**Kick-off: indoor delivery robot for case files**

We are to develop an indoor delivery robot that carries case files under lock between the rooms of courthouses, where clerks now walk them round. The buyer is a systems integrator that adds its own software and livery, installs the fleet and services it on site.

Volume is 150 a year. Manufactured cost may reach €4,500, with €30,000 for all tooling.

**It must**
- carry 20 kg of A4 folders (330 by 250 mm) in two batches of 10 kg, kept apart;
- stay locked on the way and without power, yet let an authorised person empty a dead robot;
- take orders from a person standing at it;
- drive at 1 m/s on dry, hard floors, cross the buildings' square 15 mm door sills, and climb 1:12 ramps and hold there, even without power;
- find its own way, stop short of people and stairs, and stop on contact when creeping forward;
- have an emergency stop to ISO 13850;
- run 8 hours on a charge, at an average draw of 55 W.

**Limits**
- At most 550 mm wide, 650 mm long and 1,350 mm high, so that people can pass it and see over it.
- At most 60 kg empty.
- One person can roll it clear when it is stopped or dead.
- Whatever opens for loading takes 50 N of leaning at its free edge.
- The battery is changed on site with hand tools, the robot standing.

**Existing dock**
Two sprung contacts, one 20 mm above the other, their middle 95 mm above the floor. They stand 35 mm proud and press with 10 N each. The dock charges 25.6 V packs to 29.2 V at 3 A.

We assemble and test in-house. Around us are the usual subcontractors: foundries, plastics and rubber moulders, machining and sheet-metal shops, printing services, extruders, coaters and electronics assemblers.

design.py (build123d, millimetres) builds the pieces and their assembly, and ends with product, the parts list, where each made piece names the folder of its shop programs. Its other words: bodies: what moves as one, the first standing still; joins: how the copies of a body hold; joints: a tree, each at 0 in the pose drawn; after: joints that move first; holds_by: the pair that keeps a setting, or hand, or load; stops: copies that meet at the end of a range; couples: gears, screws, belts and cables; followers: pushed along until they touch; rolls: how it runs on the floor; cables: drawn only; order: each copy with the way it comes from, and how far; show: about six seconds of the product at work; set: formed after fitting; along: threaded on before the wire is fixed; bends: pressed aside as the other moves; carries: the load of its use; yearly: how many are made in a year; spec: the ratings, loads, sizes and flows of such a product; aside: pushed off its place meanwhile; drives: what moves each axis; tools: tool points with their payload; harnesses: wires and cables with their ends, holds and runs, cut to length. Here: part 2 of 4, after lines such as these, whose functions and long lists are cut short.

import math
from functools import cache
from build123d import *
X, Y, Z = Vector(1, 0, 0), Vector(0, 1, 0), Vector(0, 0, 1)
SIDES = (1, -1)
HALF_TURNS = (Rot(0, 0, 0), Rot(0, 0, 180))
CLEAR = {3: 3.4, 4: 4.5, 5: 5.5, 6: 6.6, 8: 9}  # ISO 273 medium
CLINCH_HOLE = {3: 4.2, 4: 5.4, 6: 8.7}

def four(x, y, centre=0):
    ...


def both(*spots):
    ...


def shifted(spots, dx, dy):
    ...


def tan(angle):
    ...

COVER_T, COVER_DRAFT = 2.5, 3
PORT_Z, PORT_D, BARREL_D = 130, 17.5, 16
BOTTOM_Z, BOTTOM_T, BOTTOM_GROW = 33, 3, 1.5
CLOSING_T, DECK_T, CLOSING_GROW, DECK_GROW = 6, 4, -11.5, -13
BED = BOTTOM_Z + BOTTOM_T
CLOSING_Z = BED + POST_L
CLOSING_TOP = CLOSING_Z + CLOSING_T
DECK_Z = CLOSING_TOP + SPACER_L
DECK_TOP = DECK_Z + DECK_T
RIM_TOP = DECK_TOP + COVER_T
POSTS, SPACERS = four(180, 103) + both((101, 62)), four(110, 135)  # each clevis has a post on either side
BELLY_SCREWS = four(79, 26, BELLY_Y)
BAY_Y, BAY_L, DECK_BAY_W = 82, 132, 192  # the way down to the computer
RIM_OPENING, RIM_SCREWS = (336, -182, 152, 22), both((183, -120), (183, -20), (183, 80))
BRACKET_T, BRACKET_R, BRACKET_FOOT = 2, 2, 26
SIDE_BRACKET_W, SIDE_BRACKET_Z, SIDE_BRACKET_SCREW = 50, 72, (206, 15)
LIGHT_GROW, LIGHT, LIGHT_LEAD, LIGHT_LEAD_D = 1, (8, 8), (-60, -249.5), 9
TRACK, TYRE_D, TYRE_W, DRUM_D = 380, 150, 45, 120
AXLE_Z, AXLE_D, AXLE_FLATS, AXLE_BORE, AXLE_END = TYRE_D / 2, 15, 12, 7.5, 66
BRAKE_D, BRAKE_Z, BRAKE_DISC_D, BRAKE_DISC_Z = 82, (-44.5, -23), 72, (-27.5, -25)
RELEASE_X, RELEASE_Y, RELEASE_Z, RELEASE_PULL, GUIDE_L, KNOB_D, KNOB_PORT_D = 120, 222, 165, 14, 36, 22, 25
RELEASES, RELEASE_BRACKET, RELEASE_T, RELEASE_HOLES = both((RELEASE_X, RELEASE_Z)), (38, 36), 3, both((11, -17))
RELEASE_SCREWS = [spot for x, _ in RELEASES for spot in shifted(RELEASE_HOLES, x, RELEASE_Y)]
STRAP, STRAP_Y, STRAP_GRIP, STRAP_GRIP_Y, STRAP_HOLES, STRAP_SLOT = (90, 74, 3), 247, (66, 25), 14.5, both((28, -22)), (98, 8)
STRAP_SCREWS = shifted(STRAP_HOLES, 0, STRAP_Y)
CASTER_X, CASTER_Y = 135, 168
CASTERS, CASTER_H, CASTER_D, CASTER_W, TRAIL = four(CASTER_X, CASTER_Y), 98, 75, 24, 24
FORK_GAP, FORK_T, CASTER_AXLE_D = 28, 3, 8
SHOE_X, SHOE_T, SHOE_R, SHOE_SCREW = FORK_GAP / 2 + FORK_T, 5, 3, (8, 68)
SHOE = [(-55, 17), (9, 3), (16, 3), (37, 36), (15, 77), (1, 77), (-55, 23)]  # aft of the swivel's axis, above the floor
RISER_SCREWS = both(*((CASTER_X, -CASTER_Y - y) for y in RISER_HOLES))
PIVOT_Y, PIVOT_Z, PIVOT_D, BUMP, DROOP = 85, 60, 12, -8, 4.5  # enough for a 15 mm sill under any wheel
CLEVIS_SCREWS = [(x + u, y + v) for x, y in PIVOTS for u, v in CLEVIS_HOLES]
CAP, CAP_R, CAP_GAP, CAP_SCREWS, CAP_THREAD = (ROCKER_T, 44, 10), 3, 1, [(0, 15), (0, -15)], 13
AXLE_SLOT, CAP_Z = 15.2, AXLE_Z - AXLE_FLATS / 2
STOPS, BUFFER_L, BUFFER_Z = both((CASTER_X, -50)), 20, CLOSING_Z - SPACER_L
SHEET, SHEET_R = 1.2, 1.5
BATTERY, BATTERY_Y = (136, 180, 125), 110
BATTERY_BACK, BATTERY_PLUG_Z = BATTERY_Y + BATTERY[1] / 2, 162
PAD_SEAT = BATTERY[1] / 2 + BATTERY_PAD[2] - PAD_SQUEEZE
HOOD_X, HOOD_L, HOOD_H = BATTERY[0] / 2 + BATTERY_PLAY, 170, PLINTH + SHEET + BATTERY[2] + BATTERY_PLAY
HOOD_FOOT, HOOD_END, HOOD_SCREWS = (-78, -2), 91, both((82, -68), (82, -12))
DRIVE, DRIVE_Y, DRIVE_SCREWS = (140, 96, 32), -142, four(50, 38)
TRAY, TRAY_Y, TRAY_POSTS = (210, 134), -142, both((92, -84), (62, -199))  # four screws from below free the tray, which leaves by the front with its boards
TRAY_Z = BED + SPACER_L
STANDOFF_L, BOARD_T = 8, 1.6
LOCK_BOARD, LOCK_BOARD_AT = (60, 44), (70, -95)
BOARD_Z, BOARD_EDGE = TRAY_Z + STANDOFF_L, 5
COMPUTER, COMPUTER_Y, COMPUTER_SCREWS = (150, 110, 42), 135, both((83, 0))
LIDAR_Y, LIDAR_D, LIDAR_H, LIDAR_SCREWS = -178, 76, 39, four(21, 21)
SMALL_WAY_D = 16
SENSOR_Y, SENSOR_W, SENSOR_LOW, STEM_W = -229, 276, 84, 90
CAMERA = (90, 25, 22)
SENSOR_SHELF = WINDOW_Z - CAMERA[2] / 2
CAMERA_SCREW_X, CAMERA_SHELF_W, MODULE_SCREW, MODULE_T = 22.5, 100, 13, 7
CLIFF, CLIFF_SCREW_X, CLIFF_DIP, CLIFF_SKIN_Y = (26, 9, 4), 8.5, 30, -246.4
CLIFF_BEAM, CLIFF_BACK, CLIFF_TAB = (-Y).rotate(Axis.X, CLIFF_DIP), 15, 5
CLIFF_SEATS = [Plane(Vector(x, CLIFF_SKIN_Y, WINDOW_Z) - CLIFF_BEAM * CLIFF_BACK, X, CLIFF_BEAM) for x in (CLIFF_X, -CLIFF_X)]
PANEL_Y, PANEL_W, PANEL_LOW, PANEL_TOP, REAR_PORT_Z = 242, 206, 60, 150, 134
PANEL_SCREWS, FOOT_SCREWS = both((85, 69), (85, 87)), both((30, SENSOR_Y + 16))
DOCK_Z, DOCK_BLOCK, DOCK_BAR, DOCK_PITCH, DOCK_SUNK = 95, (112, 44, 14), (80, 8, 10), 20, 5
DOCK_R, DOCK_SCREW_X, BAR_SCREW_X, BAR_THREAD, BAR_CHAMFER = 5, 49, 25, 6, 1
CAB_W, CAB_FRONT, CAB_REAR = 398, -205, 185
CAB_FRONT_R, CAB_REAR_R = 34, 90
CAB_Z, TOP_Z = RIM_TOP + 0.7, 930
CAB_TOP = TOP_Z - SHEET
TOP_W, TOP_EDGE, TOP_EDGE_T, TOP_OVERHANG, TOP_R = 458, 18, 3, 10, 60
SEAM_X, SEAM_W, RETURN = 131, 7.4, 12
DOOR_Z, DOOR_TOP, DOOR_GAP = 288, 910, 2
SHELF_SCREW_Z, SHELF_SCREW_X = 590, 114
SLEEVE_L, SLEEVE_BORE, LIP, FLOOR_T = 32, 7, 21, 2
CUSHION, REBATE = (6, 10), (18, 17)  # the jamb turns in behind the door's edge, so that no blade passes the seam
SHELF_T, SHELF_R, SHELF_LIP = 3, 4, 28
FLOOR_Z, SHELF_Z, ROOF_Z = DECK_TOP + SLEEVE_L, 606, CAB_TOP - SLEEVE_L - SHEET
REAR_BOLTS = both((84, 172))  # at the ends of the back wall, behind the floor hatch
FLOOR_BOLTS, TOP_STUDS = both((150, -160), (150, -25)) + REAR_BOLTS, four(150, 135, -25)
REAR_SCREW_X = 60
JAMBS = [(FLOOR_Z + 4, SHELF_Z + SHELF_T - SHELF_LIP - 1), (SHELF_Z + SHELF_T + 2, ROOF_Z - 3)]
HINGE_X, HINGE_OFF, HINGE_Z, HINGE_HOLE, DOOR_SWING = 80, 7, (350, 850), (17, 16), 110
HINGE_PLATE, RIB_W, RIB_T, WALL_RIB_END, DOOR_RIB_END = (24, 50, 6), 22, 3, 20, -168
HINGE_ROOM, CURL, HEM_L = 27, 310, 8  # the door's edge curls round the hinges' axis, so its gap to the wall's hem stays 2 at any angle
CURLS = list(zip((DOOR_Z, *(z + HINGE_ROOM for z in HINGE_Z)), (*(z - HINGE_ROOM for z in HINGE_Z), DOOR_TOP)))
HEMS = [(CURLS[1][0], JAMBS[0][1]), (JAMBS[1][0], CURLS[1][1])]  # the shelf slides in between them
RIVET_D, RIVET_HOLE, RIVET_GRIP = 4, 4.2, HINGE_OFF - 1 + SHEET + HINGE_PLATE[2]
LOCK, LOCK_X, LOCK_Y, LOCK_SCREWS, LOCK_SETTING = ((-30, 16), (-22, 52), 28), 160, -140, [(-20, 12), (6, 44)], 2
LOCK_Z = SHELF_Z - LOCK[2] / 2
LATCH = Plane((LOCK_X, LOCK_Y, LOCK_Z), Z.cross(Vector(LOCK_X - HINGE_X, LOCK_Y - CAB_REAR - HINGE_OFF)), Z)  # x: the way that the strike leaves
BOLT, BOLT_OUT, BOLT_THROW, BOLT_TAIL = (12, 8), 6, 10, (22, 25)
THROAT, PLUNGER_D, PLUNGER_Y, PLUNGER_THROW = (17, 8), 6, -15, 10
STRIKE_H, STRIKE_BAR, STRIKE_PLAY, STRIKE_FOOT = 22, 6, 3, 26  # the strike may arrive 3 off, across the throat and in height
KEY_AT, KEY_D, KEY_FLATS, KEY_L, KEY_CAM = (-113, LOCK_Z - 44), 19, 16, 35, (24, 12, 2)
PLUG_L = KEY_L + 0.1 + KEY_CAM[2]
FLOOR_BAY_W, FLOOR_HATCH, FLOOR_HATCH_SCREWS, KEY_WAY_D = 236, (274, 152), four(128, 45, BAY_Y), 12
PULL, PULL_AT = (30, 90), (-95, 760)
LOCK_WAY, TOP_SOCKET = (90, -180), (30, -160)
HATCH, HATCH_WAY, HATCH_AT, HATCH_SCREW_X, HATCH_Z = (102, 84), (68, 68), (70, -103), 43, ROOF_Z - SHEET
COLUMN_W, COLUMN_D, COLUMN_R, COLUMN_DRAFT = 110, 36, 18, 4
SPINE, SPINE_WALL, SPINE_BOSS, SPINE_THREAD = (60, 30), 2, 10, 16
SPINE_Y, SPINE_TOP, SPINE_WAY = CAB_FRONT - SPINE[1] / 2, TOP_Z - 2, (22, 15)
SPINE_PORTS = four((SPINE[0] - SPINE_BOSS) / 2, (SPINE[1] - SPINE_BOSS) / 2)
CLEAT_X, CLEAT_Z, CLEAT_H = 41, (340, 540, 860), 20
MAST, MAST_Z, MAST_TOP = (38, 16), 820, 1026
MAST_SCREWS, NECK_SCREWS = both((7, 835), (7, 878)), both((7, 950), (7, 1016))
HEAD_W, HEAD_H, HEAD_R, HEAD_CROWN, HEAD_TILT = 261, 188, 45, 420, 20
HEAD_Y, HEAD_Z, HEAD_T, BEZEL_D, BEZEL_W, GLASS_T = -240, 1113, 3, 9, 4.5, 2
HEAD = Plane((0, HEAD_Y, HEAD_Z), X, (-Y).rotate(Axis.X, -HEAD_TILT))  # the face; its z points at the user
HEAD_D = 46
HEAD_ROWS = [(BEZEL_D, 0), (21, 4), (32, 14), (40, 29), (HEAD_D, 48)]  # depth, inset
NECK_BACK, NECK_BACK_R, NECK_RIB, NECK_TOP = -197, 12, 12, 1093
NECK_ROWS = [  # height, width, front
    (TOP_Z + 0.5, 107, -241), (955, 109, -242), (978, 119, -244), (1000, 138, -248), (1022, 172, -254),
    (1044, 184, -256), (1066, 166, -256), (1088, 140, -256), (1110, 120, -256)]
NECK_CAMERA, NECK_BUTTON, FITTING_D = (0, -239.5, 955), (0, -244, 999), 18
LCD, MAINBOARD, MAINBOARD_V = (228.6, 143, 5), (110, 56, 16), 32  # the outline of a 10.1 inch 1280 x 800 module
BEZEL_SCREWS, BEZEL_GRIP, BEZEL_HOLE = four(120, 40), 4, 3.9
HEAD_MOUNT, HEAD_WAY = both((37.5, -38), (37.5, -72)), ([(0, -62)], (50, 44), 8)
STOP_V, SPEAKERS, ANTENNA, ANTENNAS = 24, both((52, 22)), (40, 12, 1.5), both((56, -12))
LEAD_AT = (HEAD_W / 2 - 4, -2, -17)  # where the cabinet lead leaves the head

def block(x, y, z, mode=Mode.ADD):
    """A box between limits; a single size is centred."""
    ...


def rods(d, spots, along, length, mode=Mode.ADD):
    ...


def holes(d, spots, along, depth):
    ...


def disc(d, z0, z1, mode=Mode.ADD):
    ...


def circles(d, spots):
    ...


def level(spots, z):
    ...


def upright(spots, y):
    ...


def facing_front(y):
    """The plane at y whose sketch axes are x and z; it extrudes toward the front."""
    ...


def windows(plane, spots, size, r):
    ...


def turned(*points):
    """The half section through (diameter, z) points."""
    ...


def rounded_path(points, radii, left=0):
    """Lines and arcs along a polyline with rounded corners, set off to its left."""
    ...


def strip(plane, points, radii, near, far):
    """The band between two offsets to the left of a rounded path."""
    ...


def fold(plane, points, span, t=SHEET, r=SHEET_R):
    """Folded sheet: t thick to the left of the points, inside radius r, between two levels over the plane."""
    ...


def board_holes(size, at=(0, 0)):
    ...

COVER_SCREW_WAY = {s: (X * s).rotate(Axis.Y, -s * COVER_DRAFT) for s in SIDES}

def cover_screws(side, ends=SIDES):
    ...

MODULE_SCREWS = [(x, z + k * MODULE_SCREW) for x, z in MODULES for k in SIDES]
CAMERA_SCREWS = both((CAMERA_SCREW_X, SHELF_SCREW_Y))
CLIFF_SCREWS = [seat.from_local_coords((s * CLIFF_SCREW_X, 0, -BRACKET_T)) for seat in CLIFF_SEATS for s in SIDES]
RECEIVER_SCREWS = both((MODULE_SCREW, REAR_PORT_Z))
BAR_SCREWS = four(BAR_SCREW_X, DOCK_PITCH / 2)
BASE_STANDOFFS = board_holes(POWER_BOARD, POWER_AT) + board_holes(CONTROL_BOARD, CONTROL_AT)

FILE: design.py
def make_release_knob():
    with BuildPart() as knob:
        revolve(turned((0, -RELEASE_PULL - 4), (7, -RELEASE_PULL - 4), (7, -RELEASE_PULL - 1), (5, -RELEASE_PULL - 1), (5, 15),
                       (KNOB_D, 15), (KNOB_D, 20), (11, 24), (11, 32), (KNOB_D, 36), (KNOB_D, 42), (0, 42)), Axis.Z)
        fillet(knob.edges().filter_by(GeomType.CIRCLE).sort_by(Axis.Z)[-4:], 2)
    return knob.part


def make_hub_brake_disc():
    with BuildPart() as lining:
        disc(BRAKE_DISC_D, *BRAKE_DISC_Z)
        disc(AXLE_D + 3, *BRAKE_DISC_Z, Mode.SUBTRACT)
    return lining.part


def make_tyre():
    with BuildPart() as tyre:
        disc(TYRE_D, -TYRE_W / 2, TYRE_W / 2)
        fillet(tyre.edges().filter_by(GeomType.CIRCLE), 5)
        disc(DRUM_D, -TYRE_W / 2, TYRE_W / 2, Mode.SUBTRACT)
        with PolarLocations(65.5, 30):
            Cylinder(2.5, TYRE_W, mode=Mode.SUBTRACT)
    return tyre.part


def make_caster_stem():
    with BuildPart() as stem:
        revolve(turned((0, 15), (10, 15), (10, -4), (40, -4), (40, -8), (14, -8), (14, -11.1), (32, -11.1), (32, -14), (0, -14)), Axis.Z)
        extrude(hexagon(22, 0), -4)
    return stem.part


FORK_THREADS = [(x, SHOE_SCREW[0], SHOE_SCREW[1] - CASTER_H) for x in (FORK_GAP / 2, -SHOE_X)]


def make_caster_fork():
    hub, inside = CASTER_D / 2 - CASTER_H, FORK_GAP / 2
    with BuildPart() as fork:
        disc(42, -11, -8)
        for x in (inside, -SHOE_X):
            with BuildSketch(Plane.YZ.offset(x)):
                Polygon((-13, -14.5), (TRAIL - 8, hub - 4), (TRAIL + 9, hub), (21, -14.5), align=None)
                with Locations((TRAIL, hub)):
                    Circle(9)
            extrude(amount=FORK_T, dir=X)
        disc(42, -17, -11)
        disc(33, -14.5, -11, Mode.SUBTRACT)
        disc(14.1, -17, -8, Mode.SUBTRACT)
        rods(CASTER_AXLE_D, [(-SHOE_X - SHOE_T, TRAIL, hub)], X, 2 * (SHOE_X + SHOE_T))
        holes(4, FORK_THREADS, X, FORK_T)
    return fork.part


def make_sill_shoe():
    """Sits on the end of the caster's axle; one screw keeps it from turning."""
    with BuildPart() as shoe:
        with BuildSketch(Plane.YZ) as outline:
            Polygon(*SHOE, align=None)
            fillet(outline.vertices(), SHOE_R)
            circles(CASTER_AXLE_D + 0.1, [(TRAIL, CASTER_D / 2)])
            circles(4.2, [SHOE_SCREW])
        extrude(amount=SHOE_T / 2, both=True)
    return shoe.part


def make_caster_wheel():
    with BuildPart() as wheel:
        disc(CASTER_D, -CASTER_W / 2, CASTER_W / 2)
        fillet(wheel.edges().filter_by(GeomType.CIRCLE), 5)
        disc(22, -CASTER_W / 2 - 1.8, CASTER_W / 2 + 1.8)
        disc(CASTER_AXLE_D + 0.1, -CASTER_W, CASTER_W, Mode.SUBTRACT)
    return wheel.part


# ---------------------------------------------------------------- cabinet

HALF = CAB_W / 2
FRONT_BEND, REAR_BEND = CAB_FRONT_R - SHEET, CAB_REAR_R - SHEET
BEND = SHEET + SHEET_R
WALL_ENDS = (SEAM_X - BEND, HINGE_X - HINGE_OFF - SHEET)
SHELF_SCREWS = {-1: upright(both((SHELF_SCREW_X, SHELF_SCREW_Z)), CAB_FRONT), 1: upright(both((REAR_SCREW_X, SHELF_SCREW_Z)), CAB_REAR)}
CLEATS = both(*((CLEAT_X, z) for z in CLEAT_Z))


def hinge_holes(side):
    return upright([(HINGE_X + side * HINGE_HOLE[0], z + k * HINGE_HOLE[1]) for z in HINGE_Z for k in SIDES], CAB_REAR - SHEET)


def curl(x, span, off, angle):
    """Rolls an edge of the cabinet's back clockwise round an upright axis, which lies off its outer face."""
    with BuildSketch(Plane.YZ.offset(x)) as edge:
        with Locations((CAB_REAR - SHEET / 2, sum(span) / 2)):
            Rectangle(SHEET, span[1] - span[0])
    revolve(edge.sketch, Axis((x, CAB_REAR + off, 0), -Z), angle)


def make_cabinet_wall():
    front, rear = WALL_ENDS
    with BuildPart() as wall:
        fold(Plane.XY, [(rear, CAB_REAR), (-HALF, CAB_REAR), (-HALF, CAB_FRONT), (front, CAB_FRONT)], (CAB_Z, CAB_TOP), r=[REAR_BEND, FRONT_BEND])
        for span in JAMBS:
            fold(Plane.XY, [(front - 5, CAB_FRONT), *shifted([(0, 0), (0, REBATE[1]), REBATE], SEAM_X, CAB_FRONT)], span)
        for span in HEMS:
            curl(rear, span, -1.5 * SHEET, 180)
            block((rear - HEM_L, rear), (CAB_REAR - 3 * SHEET, CAB_REAR - 2 * SHEET), span)
        for end, spots in SHELF_SCREWS.items():
            holes(CLEAR[4], spots, -Y * end, SHEET)
        holes(CLEAR[4], upright(CLEATS + MAST_SCREWS, CAB_FRONT), Y, SHEET)
        holes(RIVET_HOLE, hinge_holes(-1), Y, SHEET)
        extrude(windows(facing_front(CAB_FRONT), [(0, CAB_Z)], (32, 50), 6), -SHEET, mode=Mode.SUBTRACT)  # the riser's way
    return wall.part


def door_side(front, rear, span):
    fold(Plane.XY, [(front, CAB_FRONT), (HALF, CAB_FRONT), (HALF, CAB_REAR), (rear, CAB_REAR)], span, r=[FRONT_BEND, REAR_BEND])


def make_sill():
    with BuildPart() as sill:
        door_side(*WALL_ENDS, (CAB_Z, DOOR_Z - DOOR_GAP))
    return sill.part


def make_header():
    with BuildPart() as header:
        door_side(*WALL_ENDS, (DOOR_TOP + DOOR_GAP, CAB_TOP))
    return header.part


def double_d(plane, play=0):
    """The section of a 19 mm cam lock."""
    with BuildSketch(plane) as section:
        Circle((KEY_D + play) / 2)
        Rectangle(KEY_FLATS + play, 2 * KEY_D, mode=Mode.INTERSECT)
    return section.sketch


def make_door():
    edge = SEAM_X + SEAM_W
    with BuildPart() as door:
        door_side(edge + BEND, HINGE_X, (DOOR_Z, DOOR_TOP))
        for span in CURLS:
            curl(HINGE_X, span, HINGE_OFF, CURL)
        for span in ((JAMBS[0][0], SHELF_Z - DOOR_GAP - 1), JAMBS[1]):  # the return closes the seam past the lock, up to the shelf
            fold(Plane.XY, [(edge, CAB_FRONT + RETURN), (edge, CAB_FRONT), (edge + 8, CAB_FRONT)], span)
        extrude(double_d(Plane((HALF, *KEY_AT), Y, X), 0.2), -SHEET, mode=Mode.SUBTRACT)
        holes(RIVET_HOLE, hinge_holes(1), Y, SHEET)
        extrude(windows(Plane.YZ.offset(HALF), [PULL_AT], (PULL[0] + 0.4, PULL[1] + 0.4), 5), -SHEET, mode=Mode.SUBTRACT)
    return door.part


def make_hinge_plate():
    """Takes a hinge's rivets, and passes its moment to a rib."""
    with BuildPart() as plate:
        with BuildSketch():
            RectangleRounded(*HINGE_PLATE[:2], 5)
            circles(RIVET_HOLE, [(0, k * HINGE_HOLE[1]) for k in SIDES])
        extrude(amount=HINGE_PLATE[2])
    return plate.part


def rib(side, end, key_ways=()):
    """Stands on edge inside the door or the wall, from the hinge plate round the rear corner."""
    middle, half, face = HINGE_X + side * HINGE_HOLE[0], HINGE_PLATE[0] / 2, CAB_REAR - SHEET
    start = middle - side * half
    with BuildPart() as piece:
        extrude(strip(Plane.XY, [(side * HALF, end), (side * HALF, CAB_REAR), (start, CAB_REAR)][::side], [CAB_REAR_R], SHEET, SHEET + RIB_W), RIB_T, dir=Z)
        for corner, r in (((start, face - RIB_W), 8), ((side * (HALF - SHEET - RIB_W), end), RIB_W - 3)):
            fillet(piece.edges().filter_by(Axis.Z).sort_by_distance(corner)[0], r)
        block((middle - half, middle + half), (face - HINGE_PLATE[2], face), (0, RIB_T), Mode.SUBTRACT)
        if key_ways:
            holes(KEY_WAY_D, key_ways, Z, RIB_T)
    return piece.part


def make_wall_rib():
    """The floor bolt under it goes in through its hole, on the driver."""
    return rib(-1, WALL_RIB_END, REAR_BOLTS[1:])


def make_door_rib():
    return rib(1, DOOR_RIB_END)


def cushion(span):
    """Fills the seam and pads its edge. It is no seal: it stands just clear of the door, so that it doesn't load the bolt."""
    with BuildPart() as foam:
        block(*CUSHION, span)
    return foam.part


def make_door_cushion():
    return cushion(JAMBS[0])


def make_upper_cushion():
    return cushion(JAMBS[1])


def inside_door(y, off=0):
    """Where a line along the latch's x comes within off of the door's inner face."""
    return (HALF - SHEET - off - LOCK_X - y * LATCH.y_dir.X) / LATCH.x_dir.X


def make_strike():
    """Stands along the door's arc, so that it enters the lock's throat straight."""
    catch, heel = -BOLT[0] / 2 - 0.5, Vector(inside_door(BRACKET_T / 2), BRACKET_T / 2)
    toe = heel + LATCH.to_local_coords(LATCH.origin - Y * STRIKE_FOOT)
    window = (BOLT[0] + 0.5 + STRIKE_PLAY, BOLT[1] + 2 * STRIKE_PLAY)
    with BuildPart() as strike:
        fold(Plane.XY, [toe, heel, (catch - STRIKE_BAR, heel.Y)], (-STRIKE_H / 2, STRIKE_H / 2), BRACKET_T, BRACKET_R)
        extrude(windows(Plane.XZ, [(catch + window[0] / 2, 0)], window, 1), BRACKET_T, both=True, mode=Mode.SUBTRACT)
    return strike.part


def lip(out, reach, span, height, t=SHEET, r=SHEET_R):
    """A flange of a level sheet that lies on z = 0: its outer face is at reach along out; span runs clockwise seen from above."""
    root = reach - t - r - 4
    points = [(root, 0), (reach, 0), (reach, height)] if height > 0 else [(reach, t + height), (reach, t), (root, t)]
    fold(Plane((0, 0, 0), out, out.cross(Z)), points, span, t, r)


def pan(height, front_spans=((-126, 160),), door_gap=0, door_span=(-90, 148), t=SHEET, r=SHEET_R):
    """A level sheet that fills the cabinet, with a flange against each flat wall."""
    inset = SHEET + t + r
    with BuildSketch() as outline:
        with Locations((-door_gap / 2, (CAB_FRONT + CAB_REAR) / 2)):
            Rectangle(CAB_W - 2 * inset - door_gap, CAB_REAR - CAB_FRONT - 2 * inset)
        left, right = outline.vertices().group_by(Axis.Y)[0].sort_by(Axis.X)
        fillet(left, CAB_FRONT_R - inset)
        fillet(outline.vertices().sort_by_distance(right)[0], 50)  # clear of the door's swing
        fillet(outline.vertices().group_by(Axis.Y)[-1], CAB_REAR_R - inset)
    extrude(outline.sketch, t)
    for span in front_spans:
        lip(-Y, -CAB_FRONT - SHEET, span, height, t, r)
    lip(Y, CAB_REAR - SHEET, (-104, 70), height, t, r)
    lip(-X, HALF - SHEET, (-165, 90), height, t, r)
    lip(X, HALF - SHEET - door_gap, door_span, height, t, r)


def make_cabinet_floor():
    """The computer and all four deck screws are reached through it, so the upper body lifts off as one."""
    with BuildPart() as floor:
        pan(-LIP, front_spans=((-126, -20), (20, 160)), t=FLOOR_T, r=FLOOR_T)
        extrude(windows(Plane.XY, [(0, BAY_Y)], (FLOOR_BAY_W, BAY_L), 6), FLOOR_T, mode=Mode.SUBTRACT)
        holes(KEY_WAY_D, SPACERS[2:], Z, FLOOR_T)
        holes(CLEAR[6], FLOOR_BOLTS, Z, FLOOR_T)
        holes(CLINCH_HOLE[4], FLOOR_HATCH_SCREWS, Z, FLOOR_T)
    return floor.part


def make_floor_hatch():
    with BuildPart() as hatch:
        extrude(windows(Plane.XY, [(0, BAY_Y)], FLOOR_HATCH, 12), SHEET)
        holes(CLEAR[4], FLOOR_HATCH_SCREWS, Z, SHEET)
    return hatch.part


LOCK_FIXINGS = [tuple(LATCH.from_local_coords((*spot, 0)))[:2] for spot in LOCK_SCREWS]
HATCH_SCREWS, LOCK_BOARD_HOLES = shifted(both((HATCH_SCREW_X, 0)), *HATCH_AT), board_holes(LOCK_BOARD, LOCK_BOARD_AT)


def make_shelf():
    with BuildPart() as shelf:
        pan(-SHELF_LIP, front_spans=((DOOR_GAP - SEAM_X - SEAM_W, 160),), door_gap=3, door_span=(-90, 122), t=SHELF_T, r=SHELF_R)
        for end, spots in SHELF_SCREWS.items():
            holes(CLINCH_HOLE[4], [p - Z * SHELF_Z for p in spots], -Y * end, SHEET + SHELF_T)
        slots = windows(LATCH.offset(-LOCK_Z), LOCK_SCREWS, (CLEAR[4] + 2 * LOCK_SETTING, CLEAR[4]), CLEAR[4])  # the lock is set to the strike
        extrude(slots, SHELF_T, mode=Mode.SUBTRACT)
        holes(SMALL_WAY_D, [LOCK_WAY], Z, SHELF_T)
    return shelf.part


def make_roof():
    with BuildPart() as roof:
        pan(SLEEVE_L - 2)
        holes(CLEAR[6], TOP_STUDS, Z, SHEET)
        extrude(windows(Plane.XY, [HATCH_AT], HATCH_WAY, 4), SHEET, mode=Mode.SUBTRACT)
        holes(CLINCH_HOLE[4], HATCH_SCREWS, Z, SHEET)
        holes(SMALL_WAY_D, [LOCK_WAY], Z, SHEET)
    return roof.part


def make_hatch():
    """Carries the lock board, and comes out from inside the cabinet."""
    with BuildPart() as hatch:
        extrude(windows(Plane.XY, [HATCH_AT], HATCH, 8), SHEET)
        holes(CLINCH_HOLE[3], LOCK_BOARD_HOLES, Z, SHEET)
        holes(CLEAR[4], HATCH_SCREWS, Z, SHEET)
    return hatch.part


TOP_FRONT, TOP_REAR, TOP_NOTCH = CAB_FRONT - TOP_OVERHANG, CAB_REAR + TOP_OVERHANG, COLUMN_W / 2 + 0.7


def make_top_plate():
    with BuildPart() as top:
        extrude(windows(Plane.XY, [(0, (TOP_FRONT + TOP_REAR) / 2)], (TOP_W - 2 * TOP_EDGE_T, TOP_REAR - TOP_FRONT - 2 * TOP_EDGE_T), TOP_R - TOP_EDGE_T), SHEET)
        block(2 * TOP_NOTCH, (TOP_FRONT, CAB_FRONT + 0.5), 3 * SHEET, Mode.SUBTRACT)
        holes(5, TOP_STUDS, Z, SHEET)
        holes(8.2, [TOP_SOCKET], Z, SHEET)  # M8 panel socket
    return top.part


def top_edge_path():
    return rounded_path([(TOP_NOTCH, TOP_FRONT), (TOP_W / 2, TOP_FRONT), (TOP_W / 2, TOP_REAR), (0, TOP_REAR)], [TOP_R] * 2, TOP_EDGE_T / 2)


def make_top_edge():
    """Half of the top plate's rim, from the column round to the middle of the back. It is the grip for pushing, so it is round-edged flat bar."""
    with BuildPart() as edge:
        with BuildSketch(Plane.YZ.offset(TOP_NOTCH)):
            with Locations((TOP_FRONT + TOP_EDGE_T / 2, 0)):
                SlotOverall(TOP_EDGE, TOP_EDGE_T, rotation=90)
        sweep(path=Wire(top_edge_path()))
    return edge.part


# ---------------------------------------------------------------- column and head

def column_path(back=0):
    """Corners and radii of the column's outside; y = 0 is the cabinet's front."""
    right = [(COLUMN_W / 2 + y * tan(COLUMN_DRAFT), y) for y in (-COLUMN_D, back)]
    return [*((-x, y) for x, y in right[::-1]), *right], [COLUMN_R] * 2


def column_room(back=0):
    edges = rounded_path(*column_path(back), COVER_T)
    return Face(Wire([*edges, Edge.make_line(edges[-1] @ 1, edges[0] @ 0)]))


def make_column_cover():
    with BuildPart() as cover:
        extrude(strip(Plane.XY, *column_path(1), 0, COVER_T), TOP_Z - CAB_Z, dir=Z)
        split(bisect_by=Plane.XZ.offset(0.3))
    return cover.part


def make_column_cleat():
    with BuildPart() as cleat:
        extrude(column_room(1), CLEAT_H / 2, both=True)
        block((SPINE[0] / 2 + 2, COLUMN_W), (-COLUMN_D, 0), CLEAT_H, Mode.INTERSECT)
        holes(5, [(CLEAT_X, 0, 0)], -Y, 10)  # M4 heat-set insert
    return cleat.part


def spine_section():
    with BuildSketch() as room:
        Rectangle(SPINE[0] - 2 * SPINE_WALL, SPINE[1] - 2 * SPINE_WALL)
        with Locations(SPINE_PORTS):
            Rectangle(SPINE_BOSS, SPINE_BOSS, mode=Mode.SUBTRACT)
        fillet(room.vertices(), 1)
    with BuildSketch() as section:
        RectangleRounded(*SPINE, 3)
        add(room.sketch, mode=Mode.SUBTRACT)
        circles(5, SPINE_PORTS)
    return section.sketch


def make_spine():
    with BuildPart() as spine:
        extrude(spine_section(), SPINE_TOP - DECK_TOP)
        holes(6, SPINE_PORTS, Z, SPINE_THREAD)
        holes(SPINE_WAY[0], [(0, SPINE[1] / 2, SPINE_WAY[1])], -Y, SPINE_WALL)
        holes(CLEAR[4], upright(shifted(MAST_SCREWS, 0, -DECK_TOP), SPINE[1] / 2), -Y, SPINE_WALL)
    return spine.part


MAST_Y = CAB_FRONT - SPINE_WALL


def make_head_bracket():
    half, leg = MAST[0] / 2, MAST[1]
    with BuildPart() as bracket:
        fold(Plane.XY, [(half, -leg), (half, 0), (-half, 0), (-half, -leg)], (0, MAST_TOP - MAST_Z), BRACKET_T, BRACKET_R)
        holes(CLINCH_HOLE[4], upright(shifted(MAST_SCREWS + NECK_SCREWS, 0, -MAST_Z), 0), -Y, BRACKET_T)
    return bracket.part


def on_head(u, v, w):
    return HEAD.from_local_coords((u, v, w))


def behind_face(spots, depth):
    return [on_head(u, v, -depth) for u, v in spots]


def face_outline(plane, inset):
    """Straight above and below, bowed at the sides."""
    x, y, r = HEAD_W / 2 - inset, HEAD_H / 2 - inset, HEAD_CROWN - inset
    corner = x - r + math.sqrt(r * r - y * y)
    with BuildSketch(plane) as outline:
        with BuildLine():
            for s in SIDES:
                ThreePointArc((s * corner, -s * y), (s * x, 0), (s * corner, s * y))
                Line((s * corner, s * y), (-s * corner, s * y))
        make_face()
        fillet(outline.vertices(), max(HEAD_R - inset, HEAD_R * 0.6 - inset / 5))
    return outline.sketch


def neck_section(z, width, front, wall):
    with BuildSketch(Plane.XY.offset(z)) as section:
        with Locations((0, (front + NECK_BACK) / 2)):
            Rectangle(width - 2.4 * wall, NECK_BACK - front - 2 * wall)
        fillet(section.vertices().group_by(Axis.Y)[0], COLUMN_R - wall)
        fillet(section.vertices().group_by(Axis.Y)[-1], NECK_BACK_R - wall)
    return section.sketch


@cache
def head_body(wall=0):
    """The back of the head, or the room one wall inside it; the face lies on z = 0."""
    shares = [(depth - BEZEL_D) / (HEAD_D - BEZEL_D) for depth, _ in HEAD_ROWS]
    with BuildPart() as body:
        loft([face_outline(Plane.XY.offset(wall * k - depth), inset + wall * (1 - 0.7 * k * k)) for (depth, inset), k in zip(HEAD_ROWS, shares)])
    return body.part


def neck_body(wall=0):
    with BuildPart() as body:
        loft([neck_section(*row, wall) for row in NECK_ROWS])
    return body.part


def cylinders(*rows):
    return [Solid.make_cylinder(d / 2, length, Plane(p, z_dir=along)) for d, spots, along, length in rows for p in spots]


def make_head_shell():
    lead, floor = Vector(LEAD_AT), HEAD_T - HEAD_D
    grille = [(x + 5 * i, y + 5 * k) for x, y in SPEAKERS for i in range(-2, 3) for k in range(-1, 2)]
    with BuildPart() as room:
        add(head_body(HEAD_T))
        add(cylinders((11, BEZEL_SCREWS, -Z, HEAD_D), (14, [lead - X * (HEAD_T + 1)], X, 10)), mode=Mode.SUBTRACT)
    with BuildPart() as shell:
        add(head_body())
        add(room.part, mode=Mode.SUBTRACT)
        rods(13, level(HEAD_MOUNT[2:], -HEAD_D), Z, 19)
        extrude(windows(Plane.XY, *HEAD_WAY), -HEAD_D - 1, mode=Mode.SUBTRACT)
        seats = cylinders(
            (6.6, level(BEZEL_SCREWS, -BEZEL_D - BEZEL_GRIP), -Z, HEAD_D), (8.4, level(HEAD_MOUNT[2:], floor), Z, 20),
            (10.4, [lead], X, 10), (10.4, [lead - X * HEAD_T], -X, 8))
        add(seats, mode=Mode.SUBTRACT)
        bores = cylinders(
            (BEZEL_HOLE, BEZEL_SCREWS, -Z, BEZEL_D + BEZEL_GRIP + 1), (CLEAR[4], level(HEAD_MOUNT, floor + 1), -Z, 5), (7, [lead + X], -X, 5),
            (2.5, level(grille, floor + 1), -Z, 5), (22.4, [(0, STOP_V, floor + 1)], -Z, 5))  # 22 mm pilot device
        add(bores, mode=Mode.SUBTRACT)
    return shell.part


def make_neck():
    fittings, back = [Vector(NECK_CAMERA), Vector(NECK_BUTTON)], -HEAD.z_dir
    with BuildPart() as room:
        add(neck_body(HEAD_T))
        bosses = cylinders((26, [p + Y * 4 for p in fittings], -Y, 20), (11, behind_face(HEAD_MOUNT, HEAD_D), back, 40))
        add(bosses, mode=Mode.SUBTRACT)
        for _, z in NECK_SCREWS[::2]:  # cross ribs, which bear on the head bracket
            block(HEAD_W, (MAST_Y, NECK_BACK), (z - NECK_RIB / 2, z + NECK_RIB / 2), Mode.SUBTRACT)
    with BuildPart() as neck:
        add(neck_body())
        add(room.part, mode=Mode.SUBTRACT)
        split(bisect_by=HEAD.offset(-BEZEL_D - 1), keep=Keep.BOTTOM)
        add(HEAD * head_body(), mode=Mode.SUBTRACT)
        split(bisect_by=Plane.XY.offset(NECK_TOP), keep=Keep.BOTTOM)
        holes(FITTING_D + 0.6, fittings, -Y, 20)
        bores = cylinders((16.4, [p + Y * 5 for p in fittings], -Y, 6), (CLEAR[4], upright(NECK_SCREWS, MAST_Y - 1), Y, 13), (5, behind_face(HEAD_MOUNT, HEAD_D - 1), back, 9))
        add(bores, mode=Mode.SUBTRACT)
    return neck.part


def make_bezel():
    with BuildPart() as bezel:
        extrude(face_outline(Plane.XY, 0), -BEZEL_D)
        fillet(bezel.edges().group_by(Axis.Z)[-1], 2.5)
        extrude(face_outline(Plane.XY, BEZEL_W), -GLASS_T, mode=Mode.SUBTRACT)
        block(LCD[0] + 1.4, LCD[1] + 1.4, 3 * BEZEL_D, Mode.SUBTRACT)
        holes(4, level(BEZEL_SCREWS, -BEZEL_D), Z, 5.5)  # M3 heat-set inserts
    return bezel.part


# ---------------------------------------------------------------- bought units

def case(size, r):
    extrude(windows(Plane.XY, [(0, 0)], size[:2], r), size[2])


def make_display():
    with BuildPart() as display:
        extrude(face_outline(Plane.XY, BEZEL_W + 0.5), -GLASS_T)
        block(LCD[0], LCD[1], (-GLASS_T - LCD[2], -GLASS_T))
        block(MAINBOARD[0], (MAINBOARD_V - MAINBOARD[1] / 2, MAINBOARD_V + MAINBOARD[1] / 2), (-GLASS_T - LCD[2] - MAINBOARD[2], -GLASS_T))
    return display.part


def make_neck_fitting(proud):
    with BuildPart() as fitting:
        revolve(turned((0, -14), (16, -14), (16, 0), (FITTING_D, 0), (FITTING_D, proud - 1), (15, proud), (12, proud), (11, proud + 0.6), (0, proud + 0.6)), Axis.Z)
    return fitting.part


def make_stop_button():
    with BuildPart() as button:
        revolve(turned((0, -20), (22, -20), (22, 0), (29, 0), (29, 5), (18, 6), (18, 11), (32, 12), (32, 18), (24, 22), (0, 23)), Axis.Z)
    return button.part


def make_speaker():
    with BuildPart() as speaker:
        case((34, 22, 8), 4)
        extrude(windows(Plane.XY, [(0, 0)], (26, 15), 3), 1, mode=Mode.SUBTRACT)
    return speaker.part

def make_battery():
    with BuildPart() as battery:
        block(*BATTERY[:2], (0, BATTERY[2]))
        fillet(battery.edges(), 4)
        back = BATTERY[1] / 2
        fold(Plane.XY, [(45, back - 1), (38, back + 16), (-38, back + 16), (-45, back - 1)], (45, 65), 1.5, 6)  # pull strap
    return battery.part


def make_motor_drive():
    with BuildPart() as drive:
        case(DRIVE, 3)
        with Locations((0, 0, DRIVE[2])), GridLocations(10, 0, 13, 1):
            Box(5, DRIVE[1], 10, mode=Mode.SUBTRACT)
        holes(4, DRIVE_SCREWS, Z, 8)
    return drive.part


def make_computer():
    with BuildPart() as computer:
        case(COMPUTER, 4)
        case((COMPUTER[0] + 30, COMPUTER[1] - 20, 2), 4)
        with Locations((0, 0, COMPUTER[2])), GridLocations(10, 0, 14, 1):
            Box(5, COMPUTER[1], 14, mode=Mode.SUBTRACT)
        holes(CLEAR[4], COMPUTER_SCREWS, Z, 2)
    return computer.part


def make_antenna():
    with BuildPart() as antenna:
        case(ANTENNA, 1)
    return antenna.part


def make_pull_strap():
    """Flat, so that the rear cover slides on over it."""
    with BuildPart() as strap:
        extrude(windows(Plane.XY, [(0, 0)], STRAP[:2], 10), STRAP[2])
        extrude(windows(Plane.XY, [(0, STRAP_GRIP_Y)], STRAP_GRIP, 10), STRAP[2], mode=Mode.SUBTRACT)
        holes(CLEAR[4], STRAP_HOLES, Z, STRAP[2])
    return strap.part


def make_lidar():
    with BuildPart() as lidar:
        revolve(turned((0, 0), (LIDAR_D, 0), (LIDAR_D, 18), (70, 20), (67, LIDAR_H - 2), (62, LIDAR_H), (0, LIDAR_H)), Axis.Z)
        holes(3, LIDAR_SCREWS, Z, 6)
    return lidar.part


def make_depth_camera():
    with BuildPart() as camera:
        extrude(windows(facing_front(8), [(0, CAMERA[2] / 2)], CAMERA[::2], 8), CAMERA[1])
        holes(8, upright([(x, CAMERA[2] / 2) for x in (-28, -10, 10, 28)], 8 - CAMERA[1]), Y, 1)
        holes(3, both((CAMERA_SCREW_X, 0)), Z, 6)
    return camera.part


def make_cliff_sensor():
    with BuildPart() as sensor:
        case(CLIFF, 1.5)
        extrude(windows(Plane.XY, [(0, 0)], (10, 3), 3), CLIFF_BACK - 3)  # its optics reach into the cover's slot
        holes(3, both((CLIFF_SCREW_X, 0)), Z, CLIFF[2])
    return sensor.part


def make_module(width, barrels, reach):
    """An ultrasonic pair or the docking receiver: a flat case, barrels that reach the cover, a socket behind."""
    with BuildPart() as module:
        case((width, 34, MODULE_T), 3)
        rods(BARREL_D, barrels, Z, reach)
        holes(BARREL_D - 3, level(barrels, reach), -Z, 1)
        block(13, 7, (-6, 0))
        holes(3, [(0, k * MODULE_SCREW) for k in SIDES], Z, 6)
    return module.part


def make_rocker_switch():
    with BuildPart() as switch:
        block(19, 12.7, (-11, 0))
        block(21, 15, (0, 2))
        with BuildSketch(Plane.XZ):
            Polygon((-8.3, 2), (8.3, 2), (8.3, 5.1), (-8.3, 3.1), align=None)
        extrude(amount=5, both=True)
        for s in SIDES:
            block((s * 3.1, s * 3.9), 4.8, (-17.1, -11))
    return switch.part


def make_panel_socket():
    with BuildPart() as socket:
        revolve(turned((0, -13), (6.5, -13), (6.5, -8), (8, -8), (8, 0), (10, 0), (10, 2), (5.6, 2), (5.6, -7), (0, -7)), Axis.Z)
    return socket.part


def hinge_leaf(side):
    block((side * 6.5, side * 25), (-HINGE_OFF, -1), 50)
    holes(RIVET_HOLE, [(side * HINGE_HOLE[0], -HINGE_OFF, k * HINGE_HOLE[1]) for k in SIDES], Y, HINGE_OFF)


def make_fixed_leaf():
    with BuildPart() as leaf:
        block((-14, 0), (-1, 13), 23)  # the lug that ends the swing
        with Locations(Rot(0, 0, DOOR_SWING)):
            block(60, (-20, -1), 30, Mode.SUBTRACT)
        disc(12.6, -12, 12, Mode.SUBTRACT)
        hinge_leaf(-1)
        for span in ((-25, -12), (12, 25)):
            disc(12, *span)
            block((-7, 0), (-6, -1), span)
        disc(5, -12, 12)
    return leaf.part


def make_door_leaf():
    with BuildPart() as leaf:
        hinge_leaf(1)
        disc(12, -11.9, 11.9)
        block((0, 7), (-6, -1), 23.8)
        disc(5.04, -12, 12, Mode.SUBTRACT)
    return leaf.part


def make_lock():
    """The bolt crosses a flared throat and ends inside the far jaw; an apron screens its tail from the seam."""
    (_, mouth), (front, _), high = LOCK
    depth, half = THROAT[0], THROAT[1] / 2
    with BuildPart() as lock:
        block(*LOCK)
        block(LOCK[0], (front, front + 2), (-high - 4, 0))
        with BuildSketch():
            Polygon((-depth, -half), (mouth - 8, -half), (mouth, -2 * half), (mouth, 2 * half), (mouth - 8, half), (-depth, half), align=None)
        extrude(amount=high, both=True, mode=Mode.SUBTRACT)
        block(BOLT[0] + 0.2, (-BOLT_OUT - 1, BOLT_TAIL[0]), BOLT[1] + 0.2, Mode.SUBTRACT)
        block((-BOLT[0] / 2 - 0.1, mouth - 2.9), (BOLT_TAIL[0], BOLT_TAIL[1] + BOLT_THROW), (-high, BOLT[1] / 2 + 0.1), Mode.SUBTRACT)
        holes(PLUNGER_D + 0.1, [(mouth, PLUNGER_Y, 0)], -X, mouth)
        holes(PLUNGER_D + 2.1, [(0, PLUNGER_Y, 0)], -X, PLUNGER_THROW + STRIKE_PLAY + 3)
        holes(4, level(LOCK_SCREWS, high / 2), -Z, 7)
    return lock.part


def make_lock_bolt():
    """Its bevel spans the whole throat; its tail hangs out below, where the key's cam pushes it back."""
    half = BOLT[0] / 2
    with BuildPart() as bolt:
        with BuildSketch():
            Polygon((-half, -BOLT_OUT), (1 - half, -BOLT_OUT), (half, BOLT[0] - 1 - BOLT_OUT), (half, BOLT_TAIL[1]), (-half, BOLT_TAIL[1]), align=None)
        extrude(amount=BOLT[1] / 2, both=True)
        block((0, LOCK[0][1] - 3), BOLT_TAIL, (-LOCK[2], BOLT[1] / 2))
    return bolt.part


def make_lock_plunger():
    """Its spring throws the door ajar as soon as the bolt is drawn."""
    tip = inside_door(PLUNGER_Y, BRACKET_T + PLUNGER_D / 2) + PLUNGER_D / 2
    with BuildPart() as plunger:
        disc(PLUNGER_D, -PLUNGER_THROW, tip)
        fillet(plunger.edges().sort_by(Axis.Z)[-1], PLUNGER_D / 2 - 0.1)
        disc(PLUNGER_D + 2, -PLUNGER_THROW - 3, -PLUNGER_THROW)
    return plunger.part


def make_key_lock():
    with BuildPart() as barrel:
        extrude(double_d(Plane.XY), -KEY_L)
        revolve(turned((0, 0), (KEY_D + 4, 0), (KEY_D + 4, 1), (KEY_D, 3), (0, 3)), Axis.Z)
        disc(12.1, -KEY_L, 3, Mode.SUBTRACT)
        disc(15.1, 1, 3, Mode.SUBTRACT)
    return barrel.part


def make_key_plug():
    with BuildPart() as plug:
        disc(12, KEY_CAM[2] - PLUG_L, 3)
        disc(15, 1.05, 3)
        block(5.5, 5.5, (-PLUG_L, -KEY_L))
        block(1.6, 7, (-15, 3), Mode.SUBTRACT)
        holes(4, [(0, 0, -PLUG_L)], Z, 8)
    return plug.part


def make_key_cam():
    reach, wide, t = KEY_CAM
    with BuildPart() as cam:
        extrude(windows(Plane.XY, [((wide / 2 - reach) / 2, 0)], (reach + wide / 2, wide), 3), -t)
        block(5.5, 5.5, 2 * t, Mode.SUBTRACT)
    return cam.part


def make_rivet():
    """A blind rivet as set."""
    with BuildPart() as rivet:
        revolve(turned((2, 1.3), (5, 1.2), (2 * RIVET_D, 0.4), (2 * RIVET_D, 0), (RIVET_D, 0), (RIVET_D, -RIVET_GRIP),
                       (6, -RIVET_GRIP), (6, -RIVET_GRIP - 1.5), (RIVET_D, -RIVET_GRIP - 3.5), (2, -RIVET_GRIP - 3.5)), Axis.Z)
    return rivet.part


def make_door_pull():
    with BuildPart() as pull:
        case((PULL[0] + 8, PULL[1] + 8, 1.5), 8)
        case((*PULL, -14), 5)
        block(PULL[0] + 1.4, 30, (-SHEET - 2, -SHEET - 0.1))  # barbs
        extrude(windows(Plane.XY.offset(1.5), [(0, 0)], (PULL[0] - 3, PULL[1] - 3), 3.5), -14, mode=Mode.SUBTRACT)
    return pull.part


def make_grommet(hole, bore, t, lap=2):
    outer = hole + 2 * lap
    with BuildPart() as grommet:
        revolve(turned((bore, -1.5), (outer, -1.5), (outer, 0), (hole, 0), (hole, t), (outer, t), (outer, t + 1.5), (bore, t + 1.5)), Axis.Z)
    return grommet.part


def make_tie_mount():
    """The bundle runs along x."""
    with BuildPart() as mount:
        block(13, 13, (0, 1.2))
        block(9, 5, (1.2, 4))
        block(4, 5, (1.2, 2.8), Mode.SUBTRACT)
    return mount.part


BUTTON_HEAD = {3: (5.7, 1.65, 2), 4: (7.6, 2.2, 2.5), 6: (10.5, 3.3, 4), 8: (14, 4.4, 5)}  # ISO 7380: across, high, key
CAP_HEAD = {6: (10, 6, 5)}  # ISO 4762


def hexagon(flats, z):
    with BuildSketch(Plane.XY.offset(z)) as outline:
        RegularPolygon(flats / 2, 6, major_radius=False)
    return outline.sketch


@cache
def make_screw(d, length, cap=False):
    head, high, key = (CAP_HEAD if cap else BUTTON_HEAD)[d]
    crown = [(head, high)] if cap else [(head, 0.2 * high), (0.85 * head, 0.65 * high), (0.55 * head, high)]
    with BuildPart() as screw:
        revolve(turned((0, -length), (d, -length), (d, 0), (head, 0), *crown, (0, high)), Axis.Z)
        extrude(hexagon(key, high), -0.6 * high, mode=Mode.SUBTRACT)
    return screw.part


def make_nut(d, flats, height):
    with BuildPart() as nut:
        extrude(hexagon(flats, 0), height)
        disc(d, 0, height, Mode.SUBTRACT)
    return nut.part


def make_lock_nut():
    """ISO 7040 M10."""
    with BuildPart() as nut:
        extrude(hexagon(16, 0), 8.4)
        revolve(turned((0, 8.4), (15, 8.4), (15, 10.3), (12.8, 11.4), (0, 11.4)), Axis.Z)
        disc(10, 0, 11.4, Mode.SUBTRACT)
    return nut.part


def make_lead_bushing():
    bore, head = LIGHT_LEAD_D - 2.5, LIGHT_LEAD_D + 2
    with BuildPart() as bushing:
        revolve(turned((bore, 0), (LIGHT_LEAD_D, 0), (LIGHT_LEAD_D, BOTTOM_T), (head, BOTTOM_T), (head, BOTTOM_T + 1), (bore, BOTTOM_T + 1)), Axis.Z)
    return bushing.part


def make_clinch_nut(d, outer, height):
    with BuildPart() as nut:
        revolve(turned((d, -0.9), (CLINCH_HOLE[d], -0.9), (CLINCH_HOLE[d], 0), (outer, 0), (outer, height), (d, height)), Axis.Z)
    return nut.part


def make_stud():
    with BuildPart() as stud:
        disc(5, 0, 40)
    return stud.part


# ---------------------------------------------------------------- where the copies stand

def at(point, way=Z, x_dir=None):
    return Plane(origin=Vector(point), x_dir=x_dir, z_dir=way).location


def standing(spots, way=Z):
    return [at(p, way) for p in spots]


def under_axles(spots, z):
    return [at((s * CASTER_X + x, y, z), -Z, X) for s in SIDES for x, y in spots]


def on_pivots(*offsets):
    """Outboard of each rocker's middle by these offsets, facing away from it."""
    return [at((s * (CASTER_X + k), PIVOT_Y, PIVOT_Z), X * s * math.copysign(1, k)) for s in SIDES for k in offsets]


def on_leaves(side):
    return standing([p + Y * (SHEET + HINGE_OFF - 1) for p in hinge_holes(side)], Y)


def beside_forks(off, y, z):
    """Two places at each caster, facing away from its middle."""
    return [at((u + s * off, v + y, z), X * s) for u, v in CASTERS for s in SIDES]


HUBS = [turn * at((TRACK / 2, 0, AXLE_Z), X, Y) for turn in HALF_TURNS]
KNOBS = standing(upright(RELEASES, RELEASE_Y), Y)
DOCK = at((0, PANEL_Y, DOCK_Z), Y, X)
FACE = HEAD.location
KEY = at((HALF, *KEY_AT), X, Y)
STOP = at(on_head(0, STOP_V, -HEAD_D), -HEAD.z_dir)
LOCK_BOARD_Z = HATCH_Z + STANDOFF_L

# name: thread, length, places; button heads unless listed as cap heads
# All have a nylon locking patch; drawn plain
SCREWS = {
    "Bottom screw": (6, 16, standing(level(POSTS + TRAY_POSTS, BOTTOM_Z), -Z)),
    "Cap screw": (6, 20, under_axles(CAP_SCREWS, CAP_Z - CAP[2])),
    "Clevis screw": (6, 12, standing(level(CLEVIS_SCREWS, BOTTOM_Z), -Z)),
    "Shoe screw": (4, 8, beside_forks(SHOE_X + SHOE_T, *SHOE_SCREW)),
    "Belly screw": (4, 6, standing(level(BELLY_SCREWS, BOTTOM_Z - SHEET), -Z)),
    "Release screw": (4, 10, standing(level(RELEASE_SCREWS, CLOSING_Z - RELEASE_T), -Z)),
    "Drive screw": (4, 10, standing(level(shifted(DRIVE_SCREWS, 0, DRIVE_Y), BOTTOM_Z), -Z)),
    "Hood screw": (4, 8, standing(level(shifted(HOOD_SCREWS, 0, BATTERY_Y), BOTTOM_Z), -Z)),
    "Foot screw": (4, 8, standing(level(FOOT_SCREWS, BOTTOM_Z), -Z)),
    "Module screw": (3, 6, standing(upright(MODULE_SCREWS, SENSOR_Y + BRACKET_T), Y)),
    "Camera screw": (3, 6, standing(level(CAMERA_SCREWS, SENSOR_SHELF - BRACKET_T), -Z)),
    "Cliff screw": (3, 6, standing(CLIFF_SCREWS, -CLIFF_BEAM)),
    "Receiver screw": (3, 6, standing(upright(RECEIVER_SCREWS, PANEL_Y - BRACKET_T), -Y)),
    "Panel screw": (4, 8, standing(upright(PANEL_SCREWS, PANEL_Y), Y)),
    "Bar screw": (4, 14, [DOCK * p for p in standing(level(BAR_SCREWS, 0), -Z)]),
    "Block screw": (4, 12, standing(upright(both((DOCK_SCREW_X, DOCK_Z)), PANEL_Y - BRACKET_T), -Y)),
    "Tray screw": (6, 12, standing(level(TRAY_POSTS, TRAY_Z + BRACKET_T))),
    "Board screw": (3, 6, standing(level(BASE_STANDOFFS, BOARD_Z + BOARD_T) + level(LOCK_BOARD_HOLES, LOCK_BOARD_Z + BOARD_T))),
    "Riser screw": (8, 20, standing(level(RISER_SCREWS, CLOSING_TOP))),
    "Spacer screw": (6, 16, standing(level(SPACERS, CLOSING_Z), -Z)),
    "Closing screw": (6, 16, standing(level(STOPS + POSTS, CLOSING_TOP))),
    "Bracket screw": (4, 10, standing(level(four(*SIDE_BRACKET_SCREW), CLOSING_TOP))),
    "Lidar screw": (3, 10, standing(level(shifted(LIDAR_SCREWS, 0, LIDAR_Y), CLOSING_Z), -Z)),
    "Computer screw": (4, 8, standing(level(shifted(COMPUTER_SCREWS, 0, COMPUTER_Y), CLOSING_TOP + 2))),
    "Strap screw": (4, 8, standing(level(STRAP_SCREWS, CLOSING_TOP + STRAP[2]))),
    "Spine screw": (6, 16, standing(level(shifted(SPINE_PORTS, 0, SPINE_Y), DECK_Z), -Z)),
    "Deck screw": (6, 16, standing(level(SPACERS, DECK_TOP))),
    "Rim screw": (4, 8, standing(level(RIM_SCREWS, RIM_TOP))),
    "Floor bolt": (6, 45, standing(level(FLOOR_BOLTS, FLOOR_Z + FLOOR_T))),
    "Shelf screw": (4, 8, [at(p, Y * end) for end, spots in SHELF_SCREWS.items() for p in spots]),
    "Lock screw": (4, 8, standing(level(LOCK_FIXINGS, SHELF_Z + SHELF_T))),
    "Bay screw": (4, 6, standing(level(FLOOR_HATCH_SCREWS, FLOOR_Z + FLOOR_T + SHEET))),
    "Hatch screw": (4, 6, standing(level(HATCH_SCREWS, HATCH_Z), -Z)),
    "Cam screw": (4, 6, [at((HALF - PLUG_L, *KEY_AT), -X)]),
    "Mast screw": (4, 8, standing(upright(MAST_SCREWS, CAB_FRONT + SHEET), Y)),
    "Column screw": (4, 8, standing(upright(CLEATS, CAB_FRONT + SHEET), Y)),
    "Neck screw": (4, 16, standing(upright(NECK_SCREWS, NECK_BACK), Y)),
    "Head screw": (4, 8, standing(behind_face(HEAD_MOUNT, HEAD_D - HEAD_T), HEAD.z_dir)),
    "Bezel screw": (3, 8, standing(behind_face(BEZEL_SCREWS, BEZEL_D + BEZEL_GRIP), -HEAD.z_dir)),
    "Cover screw": (4, 8, [at(p, way) for s, way in COVER_SCREW_WAY.items() for p in cover_screws(s)]),
}
CAP_HEADS = ("Cap screw", "Floor bolt")

# M4 clinch nuts, named after their screws: what the screw clamps, and the sheet that holds each nut
NUTS = {
    "Hood": (BOTTOM_T + SHEET, ["Battery hood-1"] * 4),
    "Foot": (BOTTOM_T + BRACKET_T, ["Sensor bracket-1"] * 2),
    "Panel": (BRACKET_T + SHEET, ["Battery hood-1"] * 4),
    "Bracket": (CLOSING_T + BRACKET_T, ["Side bracket-1", "Side bracket-2"] * 2),
    "Cover": (COVER_T * math.cos(math.radians(COVER_DRAFT)) + BRACKET_T, ["Side bracket-1"] * 6 + ["Side bracket-2"] * 6),
    "Shelf": (SHEET + SHELF_T, ["Shelf-1"] * 4),
    "Bay": (SHEET + FLOOR_T, ["Cabinet floor-1"] * 4),
    "Hatch": (2 * SHEET, ["Roof-1"] * 2),
}


def nuts(name):
    return placed(make_clinch_nut(4, 7.9, 2), [p * Pos(0, 0, -NUTS[name][0]) * Rot(180, 0, 0) for p in SCREWS[f"{name} screw"][2]])


def screws(name):
    d, length, places = SCREWS[name]
    return placed(make_screw(d, length, name in CAP_HEADS), places)


def placed(piece, places):
    return [(p if isinstance(p, Location) else Pos(p)) * piece for p in places]


# Rails
#   25.6 V, 14 A   battery -> Battery lead -> power board; dock bars (D2) and socket (D5) charge it to 29.2 V at 3 A through F3 (5 A)
#   drive, 12 A    F1 (15 A) -> stop relay K1, precharged by K2 -> Drive power -> motor drive; 17 A peak in each motor; D4 returns braking current past K1
#   12 V, 3.5 A    F2 (5 A) -> power switch -> U1: computer (F6, 3 A), head, lock and relay coils (F4, 2 A), light strip (F5, 1 A)
#   5 V, 0.3 A     U2 -> Board link -> control board, its 3.3 V regulator and the small sensors
# Loads
#   hub motors with Hall sensors, encoder, thermistor: motor drive, by Left motor and Right motor; orders by Drive CAN
#   brakes, 0.3 A each: the drive's brake outputs, by the same cables; their springs apply them whenever the drive rail is dead, and the release knobs lift them with no power at all
#   stop button: by Riser; its first contact feeds the coils of K1 and K2, its second goes to the drive's stop input and to the control board
#   drive rail, dock bars, charging socket: measured by the control board, which won't drive with K1 welded or a charger plugged in; the pack's charge comes by CAN
#   ultrasonic pairs, floor sensors, dock receivers, contact strips with their end resistors: control board; lidar, depth camera, control board: computer, by USB
#   the front receiver finds the dock's beacon, and the rear one steers the bars onto it
#   neck camera, neck button, speakers, antennas: display, which is the computer's gateway
#   lock and door switch: lock board, which the display feeds by Cabinet lead; it holds the bolt back until the door has left, for 5 s at most

RISER_PLUG = (-92, 32, CLOSING_TOP + 7)  # where the upper body is unplugged

# name: what it sticks to, where, facing, along
MOUNTS = {
    **{f"motor {s}": ("Battery tray-1", (s * 52, BATTERY_Y - PAD_SEAT - SHEET, 66), -Y, X) for s in SIDES},
    **{f"{name} {s}": ("Battery hood-1", (s * (HOOD_X + SHEET), y, 136), X * s, Y) for s in SIDES for name, y in (("aft", 160), ("fore", 35))},
    **{f"{row} {name}": ("Battery hood-1", (HOOD_X + SHEET, y, z), X, Y) for row, z in (("pack", BATTERY_PLUG_Z), ("strip", 112)) for name, y in (("aft", 160), ("fore", 35))},
    **{f"skirt {s}": ("Sensor bracket-1", (s * 74, SENSOR_Y + BRACKET_T, 100), Y, Z) for s in SIDES},
    "sensors": ("Sensor bracket-1", (-40, SENSOR_Y + BRACKET_T, 150), Y, X),
    **{name: ("Closing plate-1", (x, -105, CLOSING_Z), -Z, Y) for name, x in (("computer", -88), ("riser", -32), ("camera", 25))},
    "battery": ("Closing plate-1", (-5, -50, CLOSING_Z), -Z, Y),
    "lidar": ("Closing plate-1", (0, -70, CLOSING_TOP), Z, Y),
    "feed": ("Closing plate-1", (RISER_PLUG[0], -8, CLOSING_TOP), Z, Y),
    "deck": ("Deck-1", (0, -150, DECK_TOP), Z, Y),
    **{name: ("Cabinet wall-1", (LOCK_WAY[0], CAB_FRONT + SHEET, z), Y, Z) for name, z in (("low", SHELF_Z + 39), ("high", 840))},
    "mast": ("Head bracket-1", (0, MAST_Y - BRACKET_T, 937), -Y, Z),
}
COLOURS = ("red", "black", "yellow", "green", "blue", "white", "orange", "violet", "grey", "brown")
PORT_DEPTH = GLASS_T + LCD[2] + MAINBOARD[2] / 2


def mounts(host):
    return [put(f"Tie mount-{n}", out, 150) for n, (on, _, out, _) in enumerate(MOUNTS.values(), 1) if on == host]


def tie(name, d, **more):
    _, spot, out, along = MOUNTS[name]
    return {"tie": f"Tie mount-{list(MOUNTS).index(name) + 1}", "at": Vector(spot) + out * (4 + d / 2), "along": along, **more}


def end(copy, by, spot, out, row=X, **more):
    return {"on": copy, "by": by, "at": spot, "out": out, "row": row, **more}


def socket(board, ref, **more):
    return {"board": f"{board} board-1", "ref": ref, **more}


def on_drive(by, x, z=BED + 9):
    return end("Motor drive-1", by, (x, DRIVE_Y + DRIVE[1] / 2, z), Y)


def on_computer(by, x):
    return end("Computer-1", by, (x, COMPUTER_Y - COMPUTER[1] / 2, CLOSING_TOP + 18), -Y)


def on_display(by, out, along, **more):
    """A socket in the edge of the display's main board that faces out."""
    spot = Vector(out.X * MAINBOARD[0] / 2, MAINBOARD_V + out.Y * MAINBOARD[1] / 2, -PORT_DEPTH) + Z.cross(out) * along
    return end("Display-1", by, on_head(*spot), on_head(*out) - HEAD.origin, on_head(*Z.cross(out)) - HEAD.origin, **more)


def wires(a, b, size, amps, *nets, first=(1, 1)):
    """Pin to pin; ground is black."""
    others = (colour for colour in COLOURS if colour != "black")
    return [[net, f"{a}.{first[0] + k}", f"{b}.{first[1] + k}", f"{size} {'black' if net == 'GND' else next(others)}", amps] for k, net in enumerate(nets)]


def lead(name, after, a, b, via, holds=None, cover=None, **conductors):
    """A harness with two ends, a and b."""
    run = ["a", *via, "b"]
    return {"name": name, "after": after, "ends": {"a": a, "b": b}, "holds": holds or {}, "runs": [{"via": run, "cover": cover} if cover else run], **conductors}


def on_cliff_sensor(n):
    inboard = -X * SIDES[n - 1]
    return end(f"Cliff sensor-{n}", "lead", CLIFF_SEATS[n - 1].origin + inboard * CLIFF[0] / 2 + CLIFF_BEAM * CLIFF[2] / 2, inboard, CLIFF_SEATS[n - 1].y_dir)


def usb(**more):
    return [{"kind": "USB cable", "d": 3.5, "from": "a", "to": "b", "amps": 0.4, **more}]


BOARDS_IN, PLATE_ON = "Panel screw-4", "Closing screw-8"
STOP_NETS = ("HEAD_12V", "STOP_RETURN", "STOPPED", "GND")
LINK_NETS = ("+5V", "GND", "DRIVE_ON", "LIGHT_ON", "STOPPED", "GAUGE", "PRECHARGE", "RAIL", "DOCKED", "PLUGGED")
MODULE_BACK = SENSOR_Y + 6
HARNESSES = [
    *[{"name": f"{side.title()} motor", "after": "Cap screw-4",
       "ends": {"hub": end(f"Hub axle-{n}", "lead", (s * (TRACK / 2 - AXLE_END), 0, AXLE_Z), -X * s, Y), "phases": on_drive("MR30", s * 54), "signals": on_drive("JST PH 9", s * 32),
                "brake": on_drive("JST PH 2", s * 50, BED + 18)},
       "holds": {"t": tie(f"motor {s}", 6.8)},
       "runs": [{"via": ["hub", 86, (s * 90, -4, 72), "t"], "cover": "braid"}, ["t", 130, (s * 28, -12, 62), (s * 50, -50, 48), "phases"],
                ["t", 140, (s * 22, -12, 62), (s * 28, -55, 48), "signals"], ["t", 140, (s * 28, -12, 70), (s * 46, -55, 60), "brake"]],
       "wires": wires("hub", "phases", "AWG18 silicone", 7, "U", "V", "W")
       + wires("hub", "signals", "AWG28 PTFE", 0.05, "ENC_5V", "GND", "HALL_U", "HALL_V", "HALL_W", "ENC_A", "ENC_B", "NTC", "NTC_RETURN", first=(4, 1))
       + wires("hub", "brake", "AWG26 PTFE", 0.3, "BRAKE_24V", "BRAKE", first=(13, 1))}
      for n, side, s in ((1, "left", 1), (2, "right", -1))],
